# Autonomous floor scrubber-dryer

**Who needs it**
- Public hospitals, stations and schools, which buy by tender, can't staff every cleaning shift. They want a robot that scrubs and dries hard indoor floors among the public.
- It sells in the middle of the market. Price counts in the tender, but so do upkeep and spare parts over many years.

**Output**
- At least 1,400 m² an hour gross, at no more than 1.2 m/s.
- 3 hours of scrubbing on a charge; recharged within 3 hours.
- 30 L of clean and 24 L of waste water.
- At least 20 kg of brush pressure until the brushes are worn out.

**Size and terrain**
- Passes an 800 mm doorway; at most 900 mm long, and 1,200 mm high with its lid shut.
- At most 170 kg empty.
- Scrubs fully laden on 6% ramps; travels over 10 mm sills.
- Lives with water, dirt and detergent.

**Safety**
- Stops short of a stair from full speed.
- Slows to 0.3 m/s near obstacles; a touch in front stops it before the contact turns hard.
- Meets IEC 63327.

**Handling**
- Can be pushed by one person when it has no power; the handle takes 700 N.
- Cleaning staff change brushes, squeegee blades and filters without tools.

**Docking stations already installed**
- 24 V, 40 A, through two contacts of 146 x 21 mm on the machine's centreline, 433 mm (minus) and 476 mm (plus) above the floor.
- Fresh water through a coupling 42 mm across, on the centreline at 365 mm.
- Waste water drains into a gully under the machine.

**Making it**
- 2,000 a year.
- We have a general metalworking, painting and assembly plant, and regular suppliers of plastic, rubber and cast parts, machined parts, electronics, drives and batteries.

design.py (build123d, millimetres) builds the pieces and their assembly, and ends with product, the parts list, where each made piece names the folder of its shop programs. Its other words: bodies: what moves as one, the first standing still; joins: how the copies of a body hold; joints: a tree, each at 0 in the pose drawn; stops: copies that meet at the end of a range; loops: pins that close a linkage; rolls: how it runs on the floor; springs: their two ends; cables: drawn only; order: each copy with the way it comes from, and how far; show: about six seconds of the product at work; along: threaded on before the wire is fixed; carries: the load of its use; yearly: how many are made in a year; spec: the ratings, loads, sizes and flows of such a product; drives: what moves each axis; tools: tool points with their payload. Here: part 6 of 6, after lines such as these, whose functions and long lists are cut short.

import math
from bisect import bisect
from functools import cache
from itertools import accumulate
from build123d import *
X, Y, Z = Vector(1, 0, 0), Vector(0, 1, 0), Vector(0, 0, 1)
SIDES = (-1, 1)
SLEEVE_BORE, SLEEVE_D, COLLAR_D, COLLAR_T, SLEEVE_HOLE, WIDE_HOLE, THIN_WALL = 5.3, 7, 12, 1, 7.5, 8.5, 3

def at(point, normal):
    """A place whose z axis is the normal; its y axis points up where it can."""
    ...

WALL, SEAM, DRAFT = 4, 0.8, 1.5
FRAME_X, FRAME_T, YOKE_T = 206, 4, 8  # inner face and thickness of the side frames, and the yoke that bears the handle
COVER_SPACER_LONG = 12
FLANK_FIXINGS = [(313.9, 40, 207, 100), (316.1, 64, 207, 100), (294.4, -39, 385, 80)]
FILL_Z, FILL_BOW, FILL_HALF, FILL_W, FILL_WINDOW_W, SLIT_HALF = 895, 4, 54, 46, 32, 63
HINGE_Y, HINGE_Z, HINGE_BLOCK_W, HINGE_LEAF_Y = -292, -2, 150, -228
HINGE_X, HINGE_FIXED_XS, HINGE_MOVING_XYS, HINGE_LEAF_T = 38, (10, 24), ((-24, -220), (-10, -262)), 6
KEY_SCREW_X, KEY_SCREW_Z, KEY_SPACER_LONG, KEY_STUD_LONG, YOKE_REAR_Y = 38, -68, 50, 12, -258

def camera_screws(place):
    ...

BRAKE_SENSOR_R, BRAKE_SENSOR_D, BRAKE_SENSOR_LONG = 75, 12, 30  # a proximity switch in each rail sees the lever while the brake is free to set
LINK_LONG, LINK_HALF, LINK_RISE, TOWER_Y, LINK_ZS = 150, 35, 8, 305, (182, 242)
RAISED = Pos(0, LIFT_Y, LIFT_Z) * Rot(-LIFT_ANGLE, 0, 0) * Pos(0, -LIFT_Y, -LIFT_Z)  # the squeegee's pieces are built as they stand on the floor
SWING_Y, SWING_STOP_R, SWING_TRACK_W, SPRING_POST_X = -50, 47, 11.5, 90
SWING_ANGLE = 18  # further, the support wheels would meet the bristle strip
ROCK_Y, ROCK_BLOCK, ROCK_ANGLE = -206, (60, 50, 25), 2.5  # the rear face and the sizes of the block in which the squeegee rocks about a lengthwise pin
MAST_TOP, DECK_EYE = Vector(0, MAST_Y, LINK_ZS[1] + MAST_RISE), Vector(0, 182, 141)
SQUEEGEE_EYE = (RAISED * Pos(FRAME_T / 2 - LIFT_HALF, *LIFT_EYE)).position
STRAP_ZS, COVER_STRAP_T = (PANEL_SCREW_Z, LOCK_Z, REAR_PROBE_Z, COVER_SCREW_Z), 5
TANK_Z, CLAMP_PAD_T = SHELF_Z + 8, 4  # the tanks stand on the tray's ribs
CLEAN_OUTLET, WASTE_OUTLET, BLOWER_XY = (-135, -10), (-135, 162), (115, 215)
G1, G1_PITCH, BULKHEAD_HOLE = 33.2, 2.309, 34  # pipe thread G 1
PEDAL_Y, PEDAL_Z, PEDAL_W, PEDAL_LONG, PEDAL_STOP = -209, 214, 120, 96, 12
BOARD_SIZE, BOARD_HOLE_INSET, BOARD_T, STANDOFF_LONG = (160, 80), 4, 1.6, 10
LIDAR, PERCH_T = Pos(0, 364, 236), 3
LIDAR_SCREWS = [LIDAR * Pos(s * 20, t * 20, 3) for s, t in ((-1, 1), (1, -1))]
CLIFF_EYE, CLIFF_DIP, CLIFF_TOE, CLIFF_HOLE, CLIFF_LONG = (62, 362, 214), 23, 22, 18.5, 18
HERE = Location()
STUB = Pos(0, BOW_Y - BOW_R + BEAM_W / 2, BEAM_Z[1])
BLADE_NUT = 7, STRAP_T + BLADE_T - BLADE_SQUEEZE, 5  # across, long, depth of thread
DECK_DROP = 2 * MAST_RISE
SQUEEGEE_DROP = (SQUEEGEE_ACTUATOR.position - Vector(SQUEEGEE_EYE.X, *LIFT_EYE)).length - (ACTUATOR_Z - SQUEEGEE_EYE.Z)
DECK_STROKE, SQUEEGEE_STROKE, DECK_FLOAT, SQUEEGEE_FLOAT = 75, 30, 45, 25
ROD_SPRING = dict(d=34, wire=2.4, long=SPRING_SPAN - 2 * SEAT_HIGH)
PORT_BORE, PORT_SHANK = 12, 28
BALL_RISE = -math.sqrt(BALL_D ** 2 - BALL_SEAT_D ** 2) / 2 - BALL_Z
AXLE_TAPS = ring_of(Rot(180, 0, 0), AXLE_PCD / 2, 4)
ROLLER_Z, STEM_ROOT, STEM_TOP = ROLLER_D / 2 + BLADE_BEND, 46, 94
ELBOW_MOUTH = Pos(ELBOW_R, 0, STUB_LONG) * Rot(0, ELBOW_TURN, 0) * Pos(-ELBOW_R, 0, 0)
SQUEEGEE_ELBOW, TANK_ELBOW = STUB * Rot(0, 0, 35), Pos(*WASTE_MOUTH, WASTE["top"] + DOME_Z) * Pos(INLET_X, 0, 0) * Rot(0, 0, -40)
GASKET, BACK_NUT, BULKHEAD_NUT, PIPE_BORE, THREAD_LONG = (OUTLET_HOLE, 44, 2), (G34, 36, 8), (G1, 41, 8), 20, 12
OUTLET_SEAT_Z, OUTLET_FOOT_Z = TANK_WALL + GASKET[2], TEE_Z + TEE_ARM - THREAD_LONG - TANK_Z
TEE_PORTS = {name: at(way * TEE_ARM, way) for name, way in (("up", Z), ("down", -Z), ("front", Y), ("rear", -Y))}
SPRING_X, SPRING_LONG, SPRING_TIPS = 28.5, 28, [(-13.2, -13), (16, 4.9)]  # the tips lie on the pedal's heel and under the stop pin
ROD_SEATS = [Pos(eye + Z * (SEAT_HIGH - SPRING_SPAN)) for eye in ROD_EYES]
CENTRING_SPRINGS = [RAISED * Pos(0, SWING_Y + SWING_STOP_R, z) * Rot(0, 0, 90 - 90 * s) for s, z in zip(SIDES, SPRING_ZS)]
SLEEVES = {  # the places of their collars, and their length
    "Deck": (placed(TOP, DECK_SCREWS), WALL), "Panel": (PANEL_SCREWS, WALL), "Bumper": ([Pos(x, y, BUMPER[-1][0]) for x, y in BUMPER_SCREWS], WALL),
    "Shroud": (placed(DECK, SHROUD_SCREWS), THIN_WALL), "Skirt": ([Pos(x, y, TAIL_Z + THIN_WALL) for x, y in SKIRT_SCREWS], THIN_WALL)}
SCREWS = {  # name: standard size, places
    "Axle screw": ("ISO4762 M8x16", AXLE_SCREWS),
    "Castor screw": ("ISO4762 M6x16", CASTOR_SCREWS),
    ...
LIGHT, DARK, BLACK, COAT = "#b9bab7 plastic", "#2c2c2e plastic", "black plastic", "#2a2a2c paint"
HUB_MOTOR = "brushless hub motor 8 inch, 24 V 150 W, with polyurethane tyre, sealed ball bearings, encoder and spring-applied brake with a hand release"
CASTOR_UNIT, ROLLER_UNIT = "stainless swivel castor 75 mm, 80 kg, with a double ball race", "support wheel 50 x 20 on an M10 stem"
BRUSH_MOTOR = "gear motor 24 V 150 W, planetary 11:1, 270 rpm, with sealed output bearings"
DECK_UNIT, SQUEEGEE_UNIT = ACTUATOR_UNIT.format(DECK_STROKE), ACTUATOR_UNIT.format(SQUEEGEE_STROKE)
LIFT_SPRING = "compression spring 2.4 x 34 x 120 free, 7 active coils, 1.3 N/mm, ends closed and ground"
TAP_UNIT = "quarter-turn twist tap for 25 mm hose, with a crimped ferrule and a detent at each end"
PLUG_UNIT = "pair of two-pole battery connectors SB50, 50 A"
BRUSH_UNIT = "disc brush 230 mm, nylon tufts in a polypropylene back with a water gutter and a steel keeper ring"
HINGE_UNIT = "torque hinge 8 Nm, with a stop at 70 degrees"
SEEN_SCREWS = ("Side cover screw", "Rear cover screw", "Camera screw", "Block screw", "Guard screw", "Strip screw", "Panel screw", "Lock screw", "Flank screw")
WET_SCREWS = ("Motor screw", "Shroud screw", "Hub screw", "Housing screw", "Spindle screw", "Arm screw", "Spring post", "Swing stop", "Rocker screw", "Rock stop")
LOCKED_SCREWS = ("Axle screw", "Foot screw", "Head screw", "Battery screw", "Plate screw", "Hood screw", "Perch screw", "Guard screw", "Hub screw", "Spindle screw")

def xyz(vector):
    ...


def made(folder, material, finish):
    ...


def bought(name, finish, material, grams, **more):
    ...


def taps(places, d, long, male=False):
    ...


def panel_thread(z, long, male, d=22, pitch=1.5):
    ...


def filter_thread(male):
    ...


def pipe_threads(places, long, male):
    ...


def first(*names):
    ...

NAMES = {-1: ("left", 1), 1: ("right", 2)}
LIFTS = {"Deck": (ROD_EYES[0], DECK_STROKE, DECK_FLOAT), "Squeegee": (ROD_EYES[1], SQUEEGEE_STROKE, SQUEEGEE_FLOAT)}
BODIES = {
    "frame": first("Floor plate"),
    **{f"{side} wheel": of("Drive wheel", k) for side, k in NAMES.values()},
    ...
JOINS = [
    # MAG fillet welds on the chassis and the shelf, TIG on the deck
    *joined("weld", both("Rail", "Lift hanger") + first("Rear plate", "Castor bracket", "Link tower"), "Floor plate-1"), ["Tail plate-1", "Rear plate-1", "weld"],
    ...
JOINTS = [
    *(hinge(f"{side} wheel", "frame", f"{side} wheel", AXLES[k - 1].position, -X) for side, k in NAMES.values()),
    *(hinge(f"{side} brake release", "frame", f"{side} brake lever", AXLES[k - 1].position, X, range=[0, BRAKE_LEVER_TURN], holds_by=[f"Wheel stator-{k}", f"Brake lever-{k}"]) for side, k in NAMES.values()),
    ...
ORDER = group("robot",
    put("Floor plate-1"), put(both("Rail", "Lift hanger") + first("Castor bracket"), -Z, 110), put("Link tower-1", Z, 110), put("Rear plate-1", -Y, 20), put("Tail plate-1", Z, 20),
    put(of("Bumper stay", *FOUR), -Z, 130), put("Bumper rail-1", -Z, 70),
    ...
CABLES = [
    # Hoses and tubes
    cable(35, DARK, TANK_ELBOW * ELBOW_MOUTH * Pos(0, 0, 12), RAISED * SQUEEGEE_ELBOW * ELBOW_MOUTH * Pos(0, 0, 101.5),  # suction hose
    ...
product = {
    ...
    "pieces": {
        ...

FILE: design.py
        "Castor bracket": made("castor_bracket", "mild steel S235", COAT),
        "Link tower": made("link_tower", "mild steel S235", COAT),
        "Bumper rail": made("bumper_rail", "mild steel S235", COAT),
        "Bumper stay": made("bumper_stay", "mild steel S235", COAT),
        "Lift hanger": made("lift_hanger", "mild steel S235", COAT),
        "Left frame": made("left_frame", "mild steel S235", COAT),
        "Right frame": made("right_frame", "mild steel S235", COAT),
        "Shelf": made("shelf", "mild steel S235", COAT),
        "Actuator lug": made("actuator_lug", "mild steel S235", COAT),
        "Cover strap": made("cover_strap", "mild steel S235", COAT),
        "Tank clamp": made("tank_clamp", "stainless steel 304", "stainless steel"),
        "Clamp pad": bought("self-adhesive sponge rubber pad 160 x 20 x 6, drawn squeezed to 4", "black rubber", "foam", 4),
        "Drip tray": made("drip_tray", "ABS", DARK),
        "Battery strap": made("battery_strap", "mild steel S235", COAT),
        "Switch plate": made("switch_plate", "mild steel S235", COAT),
        "Board hood": made("board_hood", "aluminium 5052-H32", "aluminium"),
        "Lidar perch": made("lidar_perch", "mild steel S235", COAT),
        "Yoke": made("yoke", "structural steel S355", COAT),
        "Floor grommet": bought("rubber grommet for a 24 mm hole in 10 mm plate", "black rubber", "rubber EPDM", 3),
        "Yoke grommet": bought("rubber grommet for an 18 mm hole in 8 mm plate", "black rubber", "rubber EPDM", 2),
        "Front edge trim": bought("rubber edge trim for 4 mm plate, 355 long", "black rubber", "rubber EPDM", 8),
        "Probe edge trim": bought("rubber edge trim for 4 mm plate, 300 long", "black rubber", "rubber EPDM", 7),
        "Left edge trim": bought("rubber edge trim for 4 mm plate, 165 long", "black rubber", "rubber EPDM", 4),
        "Heel axle": bought("shoulder screw 10 x 20, M8, stainless", "stainless steel", "stainless steel", 27, threads=taps([Pos(0, 0, 16)], 8, 16, male=True)),
        "Heel roller": bought("anti-tip wheel 50 x 19, 80 kg", "#55565a plastic", "polyurethane", 42),
        "Heel nut": {"bought": "ISO7040 M8"},
        "Castor nut": {"bought": "ISO7040 M6"},
        "Wheel stator": bought(HUB_MOTOR, "black paint", "steel", 3450, threads=taps(AXLE_TAPS, 8, 14)),
        "Brake lever": bought(HUB_MOTOR, "black paint", "steel", 150),
        "Brake sensor": bought("inductive proximity switch M12 x 30, flush, 4 mm, 24 V 200 mA, normally open, IP68", "nickel", "brass", 20, threads=taps([HERE], BRAKE_SENSOR_D, BRAKE_SENSOR_LONG, male=True)),
        "Brake sensor nut": bought("lock nut M12 x 1", "nickel", "brass", 4, threads=taps([Pos(0, 0, 4)], BRAKE_SENSOR_D, 4)),
        "Drive wheel": bought(HUB_MOTOR, "#3a3a3c rubber", "aluminium", 3400),
        "Castor plate": bought(CASTOR_UNIT, "stainless steel", "stainless steel", 180),
        "Castor fork": bought(CASTOR_UNIT, "stainless steel", "stainless steel", 220),
        "Castor wheel": bought(CASTOR_UNIT, "grey plastic", "polyurethane", 160),
        "Bristle strip": bought("strip brush 500 x 45, nylon bristles in an aluminium holder", BLACK, "nylon", 260),
        "Deck link": made("deck_link", "stainless steel 304", "stainless steel"),
        "Deck plate": made("deck_plate", "stainless steel 304", "stainless steel"),
        "Mast cheek": made("mast_cheek", "stainless steel 304", "stainless steel"),
        "Shroud": made("shroud", "ABS", DARK),
        "Nozzle": bought("screw-in nozzle M8 with a tail for 6 mm tube", "white plastic", "acetal", 2, threads=taps([HERE], 8, 6, male=True)),
        "Brush motor": bought(BRUSH_MOTOR, "black paint", "steel", 3900),
        "Brush shaft": bought(BRUSH_MOTOR, "steel", "steel", 165, threads=taps([at((0, 0, -33.5), -Z)], 8, 18)),
        "Shaft key": bought("parallel key DIN 6885 A 5x5x20", "steel", "steel", 4),
        "Brush hub": made("brush_hub", "aluminium 6061-T6", "aluminium"),
        "Hub dowel": {"bought": "ISO2338 8x20", "finish": "stainless steel"},
        "Hub magnet": {"bought": "MAGNET 12x10"},
        "Large washer": bought("large washer ISO 7093 M8, stainless", "stainless steel", "stainless steel", 6),
        "Brush": bought(BRUSH_UNIT, "#35363a plastic", "polypropylene", 750),
        "Keeper": bought(BRUSH_UNIT, "zinc steel", "steel", 52),
        "Deck actuator": bought(DECK_UNIT, "aluminium", "aluminium", 850),
        "Deck rod": bought(DECK_UNIT, "black anodised aluminium", "aluminium", 120),
        "Deck plunger": made("deck_plunger", "aluminium 6061-T6", "black anodised"),
        "Deck spring": bought(LIFT_SPRING, "stainless steel", "stainless spring steel 301", 32),
        "Squeegee actuator": bought(SQUEEGEE_UNIT, "aluminium", "aluminium", 850),
        "Squeegee rod": bought(SQUEEGEE_UNIT, "black anodised aluminium", "aluminium", 80),
        "Squeegee plunger": made("squeegee_plunger", "aluminium 6061-T6", "black anodised"),
        "Squeegee spring": bought(LIFT_SPRING, "stainless steel", "stainless spring steel 301", 32),
        "Spring seat": bought("shim ring DIN 988 26 x 37 x 2, stainless", "stainless steel", "stainless steel", 8.5),
        "Bush": bought("flanged polymer bush 10 x 12 x 5", "grey plastic", "acetal", 1),
        "Tower pin": made("tower_pin", "stainless steel 304", "stainless steel"),
        "Mast pin": made("mast_pin", "stainless steel 304", "stainless steel"),
        "Lift pin": made("lift_pin", "stainless steel 303", "stainless steel"),
        "Actuator pin": made("actuator_pin", "stainless steel 303", "stainless steel"),
        "Fork pin": made("fork_pin", "stainless steel 303", "stainless steel"),
        "Deck pin": made("deck_pin", "stainless steel 304", "stainless steel"),
        "Rod pin": made("rod_pin", "stainless steel 304", "stainless steel"),
        "Pedal pin": made("pedal_pin", "stainless steel 303", "stainless steel"),
        "Pin clip": {"bought": "DIN6799 8", "finish": "stainless steel"},
        "Pedal clip": {"bought": "DIN6799 6"},
        "Lift frame": made("lift_frame", "structural steel S355", COAT),
        "Swing housing": made("swing_housing", "aluminium 6061-T6", "black anodised"),
        "Outer ring": {"bought": "BEARING 6003"},
        "Inner ring": {"bought": "BEARING 6003"},
        "Swing spindle": made("swing_spindle", "stainless steel 303", "stainless steel"),
        "Bearing spacer": bought("spacer sleeve 17.2 x 22 x 20, stainless", "stainless steel", "stainless steel", 23),
        "Centring spring": bought("extension spring 1.4 x 12 x 63 free, 31 coils, 0.9 N/mm, stretched to 96", "stainless steel", "stainless spring steel 301", 13),
        "Post nut": {"bought": "ISO7040 M6", "finish": "stainless steel"},
        "Swing arm": made("swing_arm", "structural steel S355", COAT),
        "Rocker block": made("rocker_block", "aluminium 6061-T6", "black anodised"),
        "Rocker pin": made("rocker_pin", "stainless steel 304", "stainless steel"),
        "Carrier": made("carrier", "structural steel S355", COAT),
        "Beam": made("beam", "aluminium A380", "#2c2c2e paint"),
        "Rear blade": made("rear_blade", "rubber NR", "#d9201f rubber"),
        "Front blade": made("front_blade", "rubber NR", "#d9201f rubber"),
        "Rear strap": made("rear_strap", "stainless steel 304", COAT),
        "Front strap": made("front_strap", "stainless steel 304", COAT),
        "Blade nut": bought("blind weld nut M4, 7 x 5.5, stainless", COAT, "stainless steel", 1.3, threads=taps([Pos(0, 0, -BLADE_NUT[1]) * Rot(180, 0, 0)], 4, BLADE_NUT[2])),
        "Blade screw": bought("knurled thumb screw M4 x 45, stainless", "stainless steel", "stainless steel", 11, threads=taps([Pos(0, 0, -25)], 4, 20, male=True)),
        "Star knob": bought("star knob 36 with an M6 x 16 stud", DARK, "PA6", 18, threads=taps([HERE], 6, 16, male=True)),
        "Knob sleeve": bought("spacer sleeve 6.2 x 9 x 6, stainless", "stainless steel", "stainless steel", 1.6),
        "Knob spring": bought("disc spring DIN 2093 B 18, stainless, 1.2 high, pressed to 1 or a little less", "stainless steel", "stainless spring steel 301", 1),
        "Roller block": made("roller_block", "aluminium 6061-T6", "black anodised"),
        "Roller stem": bought(ROLLER_UNIT, "black paint", "steel", 110, threads=taps([Pos(0, 0, STEM_TOP)], 10, STEM_TOP - STEM_ROOT, male=True)),
        "Stem nut": {"bought": "ISO4035 M10"},
        "Support wheel": bought(ROLLER_UNIT, "#55565a plastic", "polyurethane", 45),
        "Lock knob": bought("star knob 36 with an M10 through bush", DARK, "PA6", 30, threads=taps([Pos(0, 0, 24)], 10, 24)),
        "Guard bracket": made("guard_bracket", "mild steel S235", COAT),
        "Guard wheel": made("guard_wheel", "TPU", "#55565a plastic"),
        "Guard axle": bought("shoulder screw 10 x 35, M8, stainless", "stainless steel", "stainless steel", 36, threads=taps([Pos(0, 0, 16)], 8, 16, male=True)),
        "Guard nut": {"bought": "ISO7040 M8"},
        "Elbow": bought("rubber hose elbow 30 mm, 85 degrees, EPDM", "#2c2c2e rubber", "rubber EPDM", 35),
        "Suction cuff": bought("end of the corrugated suction hose, 35 mm, polyurethane", DARK, "TPU", 20),
        "Battery": bought("LiFePO4 battery 24 V 105 Ah in a steel case, with protection board, thermistors, a switched charging port and rubber boots on its terminals", "#26282b paint", "steel", 23000),
        "Battery pad": bought("self-adhesive sponge rubber pad 40 x 90 x 6, drawn squeezed to 4", "black rubber", "foam", 4),
        "Computer": bought("fanless navigation computer 24 V 25 W with a 12 V outlet, CAN, Ethernet, USB and 4G radio", "black anodised aluminium", "aluminium", 1200),
        "Traction driver": bought("two-channel servo driver 24 V, 10 A (25 A peak) a channel, with CAN, brake outputs and a forward enable input", "black anodised aluminium", "aluminium", 450),
        "Contactor": bought("sealed contactor 100 A, coil 24 V 2 W, with rubber boots on its studs", BLACK, "PBT", 190),
        "Fuse": bought("bolt-down fuse 80 A 32 V in a covered holder", "red plastic", "PBT", 70),
        "Charge fuse": bought("bolt-down fuse 50 A 32 V in a covered holder", "red plastic", "PBT", 70),
        "Isolator": bought("battery isolator 100 A 48 V with a removable key and boots on its studs", "red plastic", "PBT", 150),
        "Dock relay": bought("sealed relay 50 A, normally open, coil 24 V 2 W, with rubber boots on its studs", BLACK, "PBT", 160),
        "Fixed plug": bought(PLUG_UNIT, "red plastic", "PC", 30),
        "Free plug": bought(PLUG_UNIT, "red plastic", "PC", 30),
        "Fuse box": bought("fuse box 32 V with plus and minus buses of 100 A, a splash cover, and fuses of 50 A, 40 A, 20 A and 7.5 A", BLACK, "PBT", 260),
        "Power board": made("power_board", "FR4", "green plastic"),
        "Control board": made("control_board", "FR4", "green plastic"),
        "Standoff": bought("male-female hexagon standoff M3 x 10", "brass", "brass", 2, threads=taps([HERE], 3, 4, male=True) + taps([Pos(0, 0, STANDOFF_LONG)], 3, 7)),
        "Pump": bought("diaphragm pump 24 V 20 W, 2 L/min, with a pressure switch at 3 bar", BLACK, "PP", 620, threads=taps([at((s * 45, 0, 0), -Z) for s in SIDES], 4, 7)),
        "Feed valve": bought("solenoid valve 24 V 5 W, normally shut, with an inlet for 8 mm tube and two outlets for 6 mm", "white plastic", "PP", 110, threads=taps([at((s * 12, 0, 0), -Z) for s in SIDES], 4, 7)),
        "Blower": bought("brushless suction blower 24 V 350 W, 18 kPa, with driver and silencer", "aluminium", "aluminium", 1900),
        "Blower stud": {"bought": "STUD M5x16"},
        "Blower nut": {"bought": "ISO7040 M5"},
        "Exhaust duct": bought("rubber hose elbow 40 mm, 90 degrees, with one leg of 270, EPDM", "#2c2c2e rubber", "rubber EPDM", 150),
        "Clean tank": made("clean_tank", "HDPE", "#d9d9d2 plastic"),
        "Waste tank": made("waste_tank", "HDPE", "#8d8f90 plastic"),
        "Mouth seal": bought("top-hat tank seal for a 114 mm spigot, EPDM", "black rubber", "rubber EPDM", 23),
        "Oval seal": bought("top-hat sealing profile for an 8 mm wall, EPDM, joined to a ring 640 long", "black rubber", "rubber EPDM", 42),
        "Filter seal": bought("top-hat tank seal for an 84 mm spigot, EPDM", "black rubber", "rubber EPDM", 18),
        "Mesh seal": bought("top-hat tank seal for a 46 mm spigot, EPDM", "black rubber", "rubber EPDM", 9),
        "Pipe seal": bought("top-hat tank seal for a 32 mm spigot, EPDM", "black rubber", "rubber EPDM", 7),
        "Outlet seal": bought("top-hat tank seal for a 26 mm spigot, EPDM", "black rubber", "rubber EPDM", 5),
        "Tube seal": bought("top-hat tank seal for a 20 mm spigot, EPDM", "black rubber", "rubber EPDM", 4),
        "Tray grommet": bought("rubber grommet for a 32 mm pipe in a 38 mm hole", "black rubber", "rubber EPDM", 4),
        "Pipe ring": {"bought": "ORING 32x2.5"},
        "Clean cover": made("clean_cover", "PC", "clear"),
        "Waste cover": made("waste_cover", "PC", "clear"),
        "Filter bag": bought("nylon mesh filter bag 100 x 230 with an elastic collar", "white plastic", "fabric", 25),
        "Filter head": bought("head of a 5 inch filter housing, with push-in ports for 8 mm tube", "#2b5fa8 plastic", "PP", 130, threads=filter_thread(False)),
        "Filter bowl": bought("screw-on bowl of a 5 inch filter housing", "clear", "PC", 160, threads=filter_thread(True)),
        "Cartridge": bought("pleated cartridge 2.5 x 4.875 inch, 100 or 50 micron", "#2b8fd0 plastic", "PP", 70),
        "Clean float": bought("two-point float level switch 460 mm with a plain bung", "stainless steel", "stainless steel", 175),
        "Level float": bought("two-point float level switch 290 mm with a plain bung", "stainless steel", "stainless steel", 130),
        "Mesh cylinder": bought("stainless mesh strainer 44 x 70 on a dip tube with a plain bung", "stainless steel", "stainless steel", 210),
        "Fill elbow": bought("tank elbow for 8 to 12 mm tube, with a check valve and a barbed bung", "white plastic", "PP", 15),
        "Standpipe": made("standpipe", "ABS", "grey plastic"),
        "Shut-off head": made("shutoff_head", "ABS", "grey plastic"),
        "Head cap": made("head_cap", "ABS", "grey plastic"),
        "Cage pin": bought("grooved pin ISO 8740 3 x 40, stainless", "stainless steel", "stainless steel", 2.2),
        "Float ball": bought("hollow ball 35 mm", "white plastic", "PP", 6),
        "Strainer": bought("tank outlet G 3/4 with a stainless strainer", "white plastic", "PP", 45, threads=pipe_threads([HERE], -OUTLET_FOOT_Z, True)),
        "Waste outlet": bought("flush tank outlet G 3/4", "white plastic", "PP", 15, threads=pipe_threads([HERE], -OUTLET_FOOT_Z, True)),
        "Outlet gasket": bought("flat gasket 27 x 44 x 2.5, EPDM, drawn squeezed to 2", "black rubber", "rubber EPDM", 3),
        "Back nut": bought("back nut G 3/4", "white plastic", "PP", 5, threads=pipe_threads([Pos(0, 0, BACK_NUT[2])], BACK_NUT[2], False)),
        "Well boot": bought("rubber reducing sleeve 65 to 34, EPDM", "black rubber", "rubber EPDM", 14),
        "Feed tee": bought("threaded tee G 3/4", "grey plastic", "PVC", 55, threads=pipe_threads([*TEE_PORTS.values()][:3], THREAD_LONG + 3, False)),
        "Drain cross": bought("threaded cross G 3/4", "grey plastic", "PVC", 65, threads=pipe_threads(TEE_PORTS.values(), THREAD_LONG + 3, False)),
        "Drain valve": bought("motorised ball valve DN20, 24 V 3 W, G 3/4 to a hose elbow", "#2b5fa8 plastic", "PVC", 300, threads=pipe_threads([HERE], THREAD_LONG, True)),
        "Tank valve": bought("direct-acting solenoid valve DN12, 24 V 12 W, normally shut, G 3/4 to a hose tail", "grey plastic", "PVC", 230, threads=pipe_threads([HERE], THREAD_LONG, True)),
        **{f"{name} tail": bought(f"hose tail G 3/4 x {d}", "white plastic", "PP", 12, threads=pipe_threads([HERE], THREAD_LONG, True)) for name, d in (("Feed", 8), ("Link", 14), ("Hose", 25))},
        "Drain elbow": bought("rubber hose elbow 25 mm, 90 degrees, EPDM, legs cut to length", "#2c2c2e rubber", "rubber EPDM", 50),
        "Hose connector": bought("bulkhead hose connector G 1, 25 mm on both sides", "white plastic", "PP", 24, threads=panel_thread(0, 14, True, G1, G1_PITCH)),
        "Bulkhead nut": bought("back nut G 1", "white plastic", "PP", 5, threads=panel_thread(BULKHEAD_NUT[2], BULKHEAD_NUT[2], False, G1, G1_PITCH)),
        "Drain hose": bought("corrugated drain hose 34 mm with a plain cuff, EVA", DARK, "rubber", 110),
        "Hose clamp": bought("worm-drive hose clamp DIN 3017, 25 to 40 mm, band 9, stainless", "stainless steel", "stainless steel", 20),
        "Hose clip": bought("screw-on spring clip for 34 mm hose", DARK, "PA6", 4),
        "Drain tap": bought(TAP_UNIT, DARK, "PP", 14),
        "Drain cap": bought(TAP_UNIT, DARK, "PP", 16),
        "Lidar": bought("2D lidar 270 degrees, 12 V 3 W, Ethernet", BLACK, "PC", 130, threads=taps([LIDAR.inverse() * p * Pos(0, 0, -3) for p in LIDAR_SCREWS], 3, 6)),
        "Depth camera": bought("depth and colour camera, USB 5 V 2 W", BLACK, "aluminium", 75, threads=taps(camera_screws(Pos(0, 0, -WALL)), 3, 6)),
        "Twin probe": bought("twin ultrasonic probe 5 V, snap-in housing", BLACK, "ABS", 25),
        "Side camera": bought("wide-angle camera, USB 5 V 1 W, M24 barrel", BLACK, "ABS", 20, threads=panel_thread(-2, 18, True, 24, 1)),
        "Charging socket": bought("charging socket 24 V, two poles 40 A, M24 barrel", BLACK, "PA6", 25, threads=panel_thread(-2, 18, True, 24, 1)),
        "Socket cap": bought("tethered flap 50 mm for the charging socket, EPDM", "#2c2c2e rubber", "rubber EPDM", 6),
        "Barrel nut": bought("panel nut M24 x 1", BLACK, "PA6", 2, threads=panel_thread(5, 5, False, 24, 1)),
        "Cliff sensor": bought("time-of-flight cliff sensor 5 V, range 1.2 m, switching output, M18 barrel", BLACK, "ABS", 14, threads=panel_thread(-2, CLIFF_LONG - 2, True, 18, 1)),
        "Sensor nut": bought("panel nut M18 x 1", BLACK, "PA6", 2, threads=panel_thread(5, 5, False, 18, 1)),
        "Rear probe": bought("ultrasonic probe 18 mm, 5 V, with an M5 stud", "#101012 plastic", "ABS", 18, threads=taps([HERE], 5, COVER_STRAP_T, male=True)),
        "Speaker": bought("loudspeaker 40 mm, 4 ohm 3 W", BLACK, "steel", 40),
        "Front cover": made("front_cover", "ABS", LIGHT),
        "Upper body": made("upper_body", "ABS", LIGHT),
        "Left cover": made("left_cover", "ABS", DARK),
        "Right cover": made("right_cover", "ABS", DARK),
        "Rear panel": made("rear_panel", "ABS V0", DARK),
        "Cover spacer": bought("male-female hexagon standoff M4 x 12", "zinc steel", "steel", 4, threads=taps([HERE], 4, COVER_STRAP_T, male=True) + taps([Pos(0, 0, COVER_SPACER_LONG)], 4, 9)),
        **{name: bought(f"male-female hexagon standoff M4 x {long}", "zinc steel", "steel", 0.32 * long, threads=taps([HERE], 4, FRAME_T, male=True) + taps([Pos(0, 0, long)], 4, 9))
           for name, (*_, long) in zip(("Panel pillar", "Short pillar"), FLANK_FIXINGS[::2])},
        "Hook sleeve": bought("spacer sleeve 5.2 x 10 x 14", "zinc steel", "steel", 6.3),
        "Hook washer": bought("mudguard washer 5.3 x 25 x 1.5", "zinc steel", "steel", 5.5),
        **{f"{name} seal": bought(f"self-adhesive EPDM sponge seal, P section 16 x 7, {long} long", "black rubber", "foam", round(long / 80))
           for name, long in (("Left arch", 580), ("Right arch", 580), ("Rim", 1600), ("Left front", 400), ("Right front", 400), ("Left panel", 620), ("Right panel", 620), ("Centre", 250))},
        "Rear skirt": made("rear_skirt", "ABS", "#38383a plastic"),
        "Bumper": made("bumper", "ABS", DARK),
        "Safety edge": bought("pneumatic safety edge 30 x 48 with 40 of overtravel and a normally closed pressure switch, EPDM", "black rubber", "rubber EPDM", 560),
        "Slit plate": made("slit_plate", "silicone", "#c4c5c2 rubber"),
        "Charging bar": made("charging_bar", "copper", "tin"),
        "Contact sleeve": bought("tinned brass spacer 4.3 x 7 x 4", "tin", "brass", 1),
        "Ring lug": bought("ring terminal M4 for 6 mm2 wire", "tin", "copper", 3),
        "Bar washer": bought("large washer ISO 7093 M4, stainless", "stainless steel", "stainless steel", 0.8),
        "Water port": made("water_port", "acetal (POM)", "#1c1c1e plastic"),
        "Port nut": {"bought": "ISO4035 M20x1.5"},
        "Port elbow": bought("push-in elbow for 12 mm tube, with a female thread M20 x 1.5 and a flat seal", "white plastic", "acetal", 18, threads=panel_thread(12 - PORT_SHANK, 12, False, 20, 1.5)),
        "Pedal": made("pedal", "structural steel S355", "#2f2f31 paint"),
        "Pedal bracket": made("pedal_bracket", "structural steel S355", COAT),
        "Pedal spring": bought("torsion spring, wire 1.6, 16 coils, wound 90 degrees further than it sits", "stainless steel", "stainless spring steel 301", 10),
        "Pedal sleeve": bought("nylon tube 8.2 x 12, cut to 84.5", BLACK, "PA6", 7),
        "Handle": made("handle", "aluminium A356", "#303032 paint"),
        "Key housing": made("key_housing", "ABS", DARK),
        "Key spacer": bought("hexagon standoff M4 x 50 with a thread-forming stud 4.2 x 12 for plastics", "zinc steel", "steel", 16,
                             threads=panel_thread(0, KEY_STUD_LONG, True, 4.2, -1.4) + taps([Pos(0, 0, KEY_SPACER_LONG)], 4, 12)),
        "Key switch": bought("key switch 22 mm, 24 V 6 A", BLACK, "zinc", 55, threads=panel_thread(-3, 20, True)),
        "Thumb lever": bought("thumb throttle, Hall type 5 V, with an M5 stud", DARK, "PA6", 60, threads=taps([HERE], 5, 8, male=True)),
        "Panel nut": bought("panel nut M22 x 1.5", BLACK, "PA6", 2, threads=panel_thread(5, 5, False)),
        "Hinge foot": bought(HINGE_UNIT, "black paint", "zinc", 120, threads=taps([at((x, HINGE_LEAF_Y, 0), -Z) for x in HINGE_FIXED_XS], 5, HINGE_LEAF_T)),
        "Hinge leaf": bought(HINGE_UNIT, "black paint", "zinc", 140),
        "Lid": made("lid", "PC-ABS", "#333335 plastic"),
        "Lid liner": made("lid_liner", "ABS", DARK),
        "Screen": bought("10.1 inch touch screen 12 V 6 W with a bonded cover glass", "#0c0e14 plastic", "glass", 620),
        "Screen tape": bought("double-sided closed-cell acrylic foam tape 0.8 thick, laid as a frame 256 x 170", "black rubber", "foam", 5),
        "Stop button": bought("emergency stop button 40 mm, two normally closed contacts 24 V 3 A", "#e2371f plastic", "PA6", 60, threads=panel_thread(-3, 20, True)),
        "Lid button": bought("push button 16 mm, 24 V", "grey plastic", "PA6", 8, threads=panel_thread(-1, 12, True, 16, 1)),
        "Button nut": bought("panel nut M16 x 1", BLACK, "PA6", 1, threads=panel_thread(3, 3, False, 16, 1)),
        "Lid lamp": bought("indicator lamp 22 x 7, 5 V, with an adhesive gasket", "#58b6e8 plastic", "PC", 3),
        **{f"{name} sleeve": bought(f"collar sleeve {SLEEVE_BORE} x {SLEEVE_D} x {long}, collar {COLLAR_D} x {COLLAR_T}, stainless", "stainless steel", "stainless steel", 1.2) for name, (_, long) in SLEEVES.items()},
        "Cover washer": bought("curved spring washer DIN 137 A 4, drawn pressed flat", "blackened steel", "spring steel", 0.15),
        **{name: {"bought": size + ", pre-coated with thread lock" * (name in LOCKED_SCREWS), "finish": "blackened steel" if name in SEEN_SCREWS else "stainless steel" if name in WET_SCREWS else "zinc steel"} for name, (size, _) in SCREWS.items()},
    },
    "bodies": BODIES,
    "joins": JOINS,
    "joints": JOINTS,
    "loops": [{"between": ["lower link", "deck"], "at": xyz(MAST_TOP - Z * (LINK_ZS[1] - LINK_ZS[0])), "axis": [1, 0, 0]},
              {"between": ["deck plunger", "deck"], "at": xyz(DECK_EYE), "axis": [1, 0, 0]},
              {"between": ["squeegee plunger", "lift frame"], "at": xyz(SQUEEGEE_EYE), "axis": [1, 0, 0]}],
    "stops": [*({"joint": f"{name.lower()} lift", "at": end, "between": first(f"{name} rod", f"{name} actuator")} for name, (_, stroke, _) in LIFTS.items() for end in (0, stroke)),
              *({"joint": f"{name.lower()} float", "at": end, "between": [f"{name} plunger-1", f"Rod pin-{k}"]} for k, (name, (_, _, travel)) in enumerate(LIFTS.items(), 1) for end in (0, travel)),
              *({"joint": "squeegee rock", "at": s * ROCK_ANGLE, "between": first("Carrier", "Rock stop")} for s in SIDES),
              *({"joint": "shut-off", "at": end, "between": first("Float ball", stop)} for end, stop in ((0, "Cage pin"), (round(BALL_RISE, 2), "Shut-off head"))),
              *({"joint": "squeegee swing", "at": s * SWING_ANGLE, "between": first("Swing stop", "Lift frame")} for s in SIDES),
              *({"joint": "pedal", "at": end, "between": ["Pedal-1", "Pedal pin-2"]} for end in (0, 90))],
    "springs": [{"copy": "Pedal spring-1", "from": ["pedal", [SPRING_X + 1, PEDAL_Y + SPRING_TIPS[0][0], PEDAL_Z + SPRING_TIPS[0][1]]],
                 "to": ["frame", [SPRING_X + SPRING_LONG - 1, PEDAL_Y + SPRING_TIPS[1][0], PEDAL_Z + SPRING_TIPS[1][1]]]},
                *({"copy": f"Centring spring-{k}", "from": ["lift frame", xyz((place * Pos(SPRING_POST_X, 0, 0)).position)], "to": ["swing arm", xyz(place.position)]} for k, place in enumerate(CENTRING_SPRINGS, 1)),
                *({"copy": f"{name} spring-1", "from": [f"{name.lower()} rod", xyz(seat.position + Z * ROD_SPRING["long"])], "to": [f"{name.lower()} plunger", xyz(seat.position)]} for name, seat in zip(LIFTS, ROD_SEATS))],
    "drives": [*({"joint": f"{side} wheel", "by": [f"Wheel stator-{k}", f"Drive wheel-{k}"], "rated": 14, "peak": 35, "speed": 573, "brake": True} for side, k in NAMES.values()),
               *({"joint": f"{side} brush", "by": [f"Brush motor-{k}", f"Brush shaft-{k}"], "rated": 4.5, "peak": 9, "speed": 1620} for side, k in NAMES.values()),
               # The actuators need no brake: their screws lock themselves.
               *({"joint": f"{name.lower()} lift", "by": first(f"{name} actuator", f"{name} rod"), "rated": 750, "peak": 900, "speed": 10} for name in LIFTS)],
    "rolls": {"along": [0, 1, 0], "wheels": [["left wheel", "Drive wheel-1"], ["right wheel", "Drive wheel-2"], ["castor wheel", "Castor wheel-1"]]},
    "tools": [{"on": "Shelf-1", "at": [0, 85, 650], "payload_kg": 54}],  # 30 L of clean and 24 L of waste water
    "carries": [{"on": ["Clean tank-1"], "newtons": 295}, {"on": ["Waste tank-1"], "newtons": 235}],
    "cables": CABLES,
    "order": ORDER,
    "show": [{"move": {"deck lift": DECK_DROP, "squeegee lift": SQUEEGEE_DROP}, "seconds": 0.9},
             {"move": {"deck lift": DECK_STROKE, "deck float": DECK_STROKE - DECK_DROP, "squeegee lift": SQUEEGEE_STROKE, "squeegee float": SQUEEGEE_STROKE - SQUEEGEE_DROP}, "seconds": 0.6},
             {"move": {"roll": 350, "left brush": 720, "right brush": 720, "squeegee swing": 12}, "seconds": 1.1, "steady": True},
             {"move": {"roll": 700, "left brush": 1440, "right brush": 1440, "squeegee swing": -12}, "seconds": 1.1, "steady": True},
             {"move": {"roll": 900, "left brush": 1800, "right brush": 1800, "squeegee swing": 0}, "seconds": 0.7},
             {"move": {"deck lift": 0, "deck float": 0, "squeegee lift": 0, "squeegee float": 0}, "seconds": 0.8},
             {"move": {"lid": 60, "pedal": 90}, "seconds": 1}, {"move": {"lid": 0, "pedal": 0}, "seconds": 0.8}],
    "spec": {"size": [700, 810, 1070], "grams": 149000, "volts": 24, "watts": 1200, "run_hours": 3,
             # The hoses and tubes between these passages are among the cables.
             "flows": [{"of": "water", "bar": 0, "in": [0, -190, FILL_Z], "out": [CLEAN_OUTLET[0] + 20, CLEAN_OUTLET[1], TANK_Z + 30], "bore": 20},
                       {"of": "air", "bar": 0, "in": xyz((RAISED * STUB * Pos(0, 0, 6)).position), "out": xyz((RAISED * SQUEEGEE_ELBOW * ELBOW_MOUTH * Pos(0, 0, 60)).position), "bore": 24}]},
}
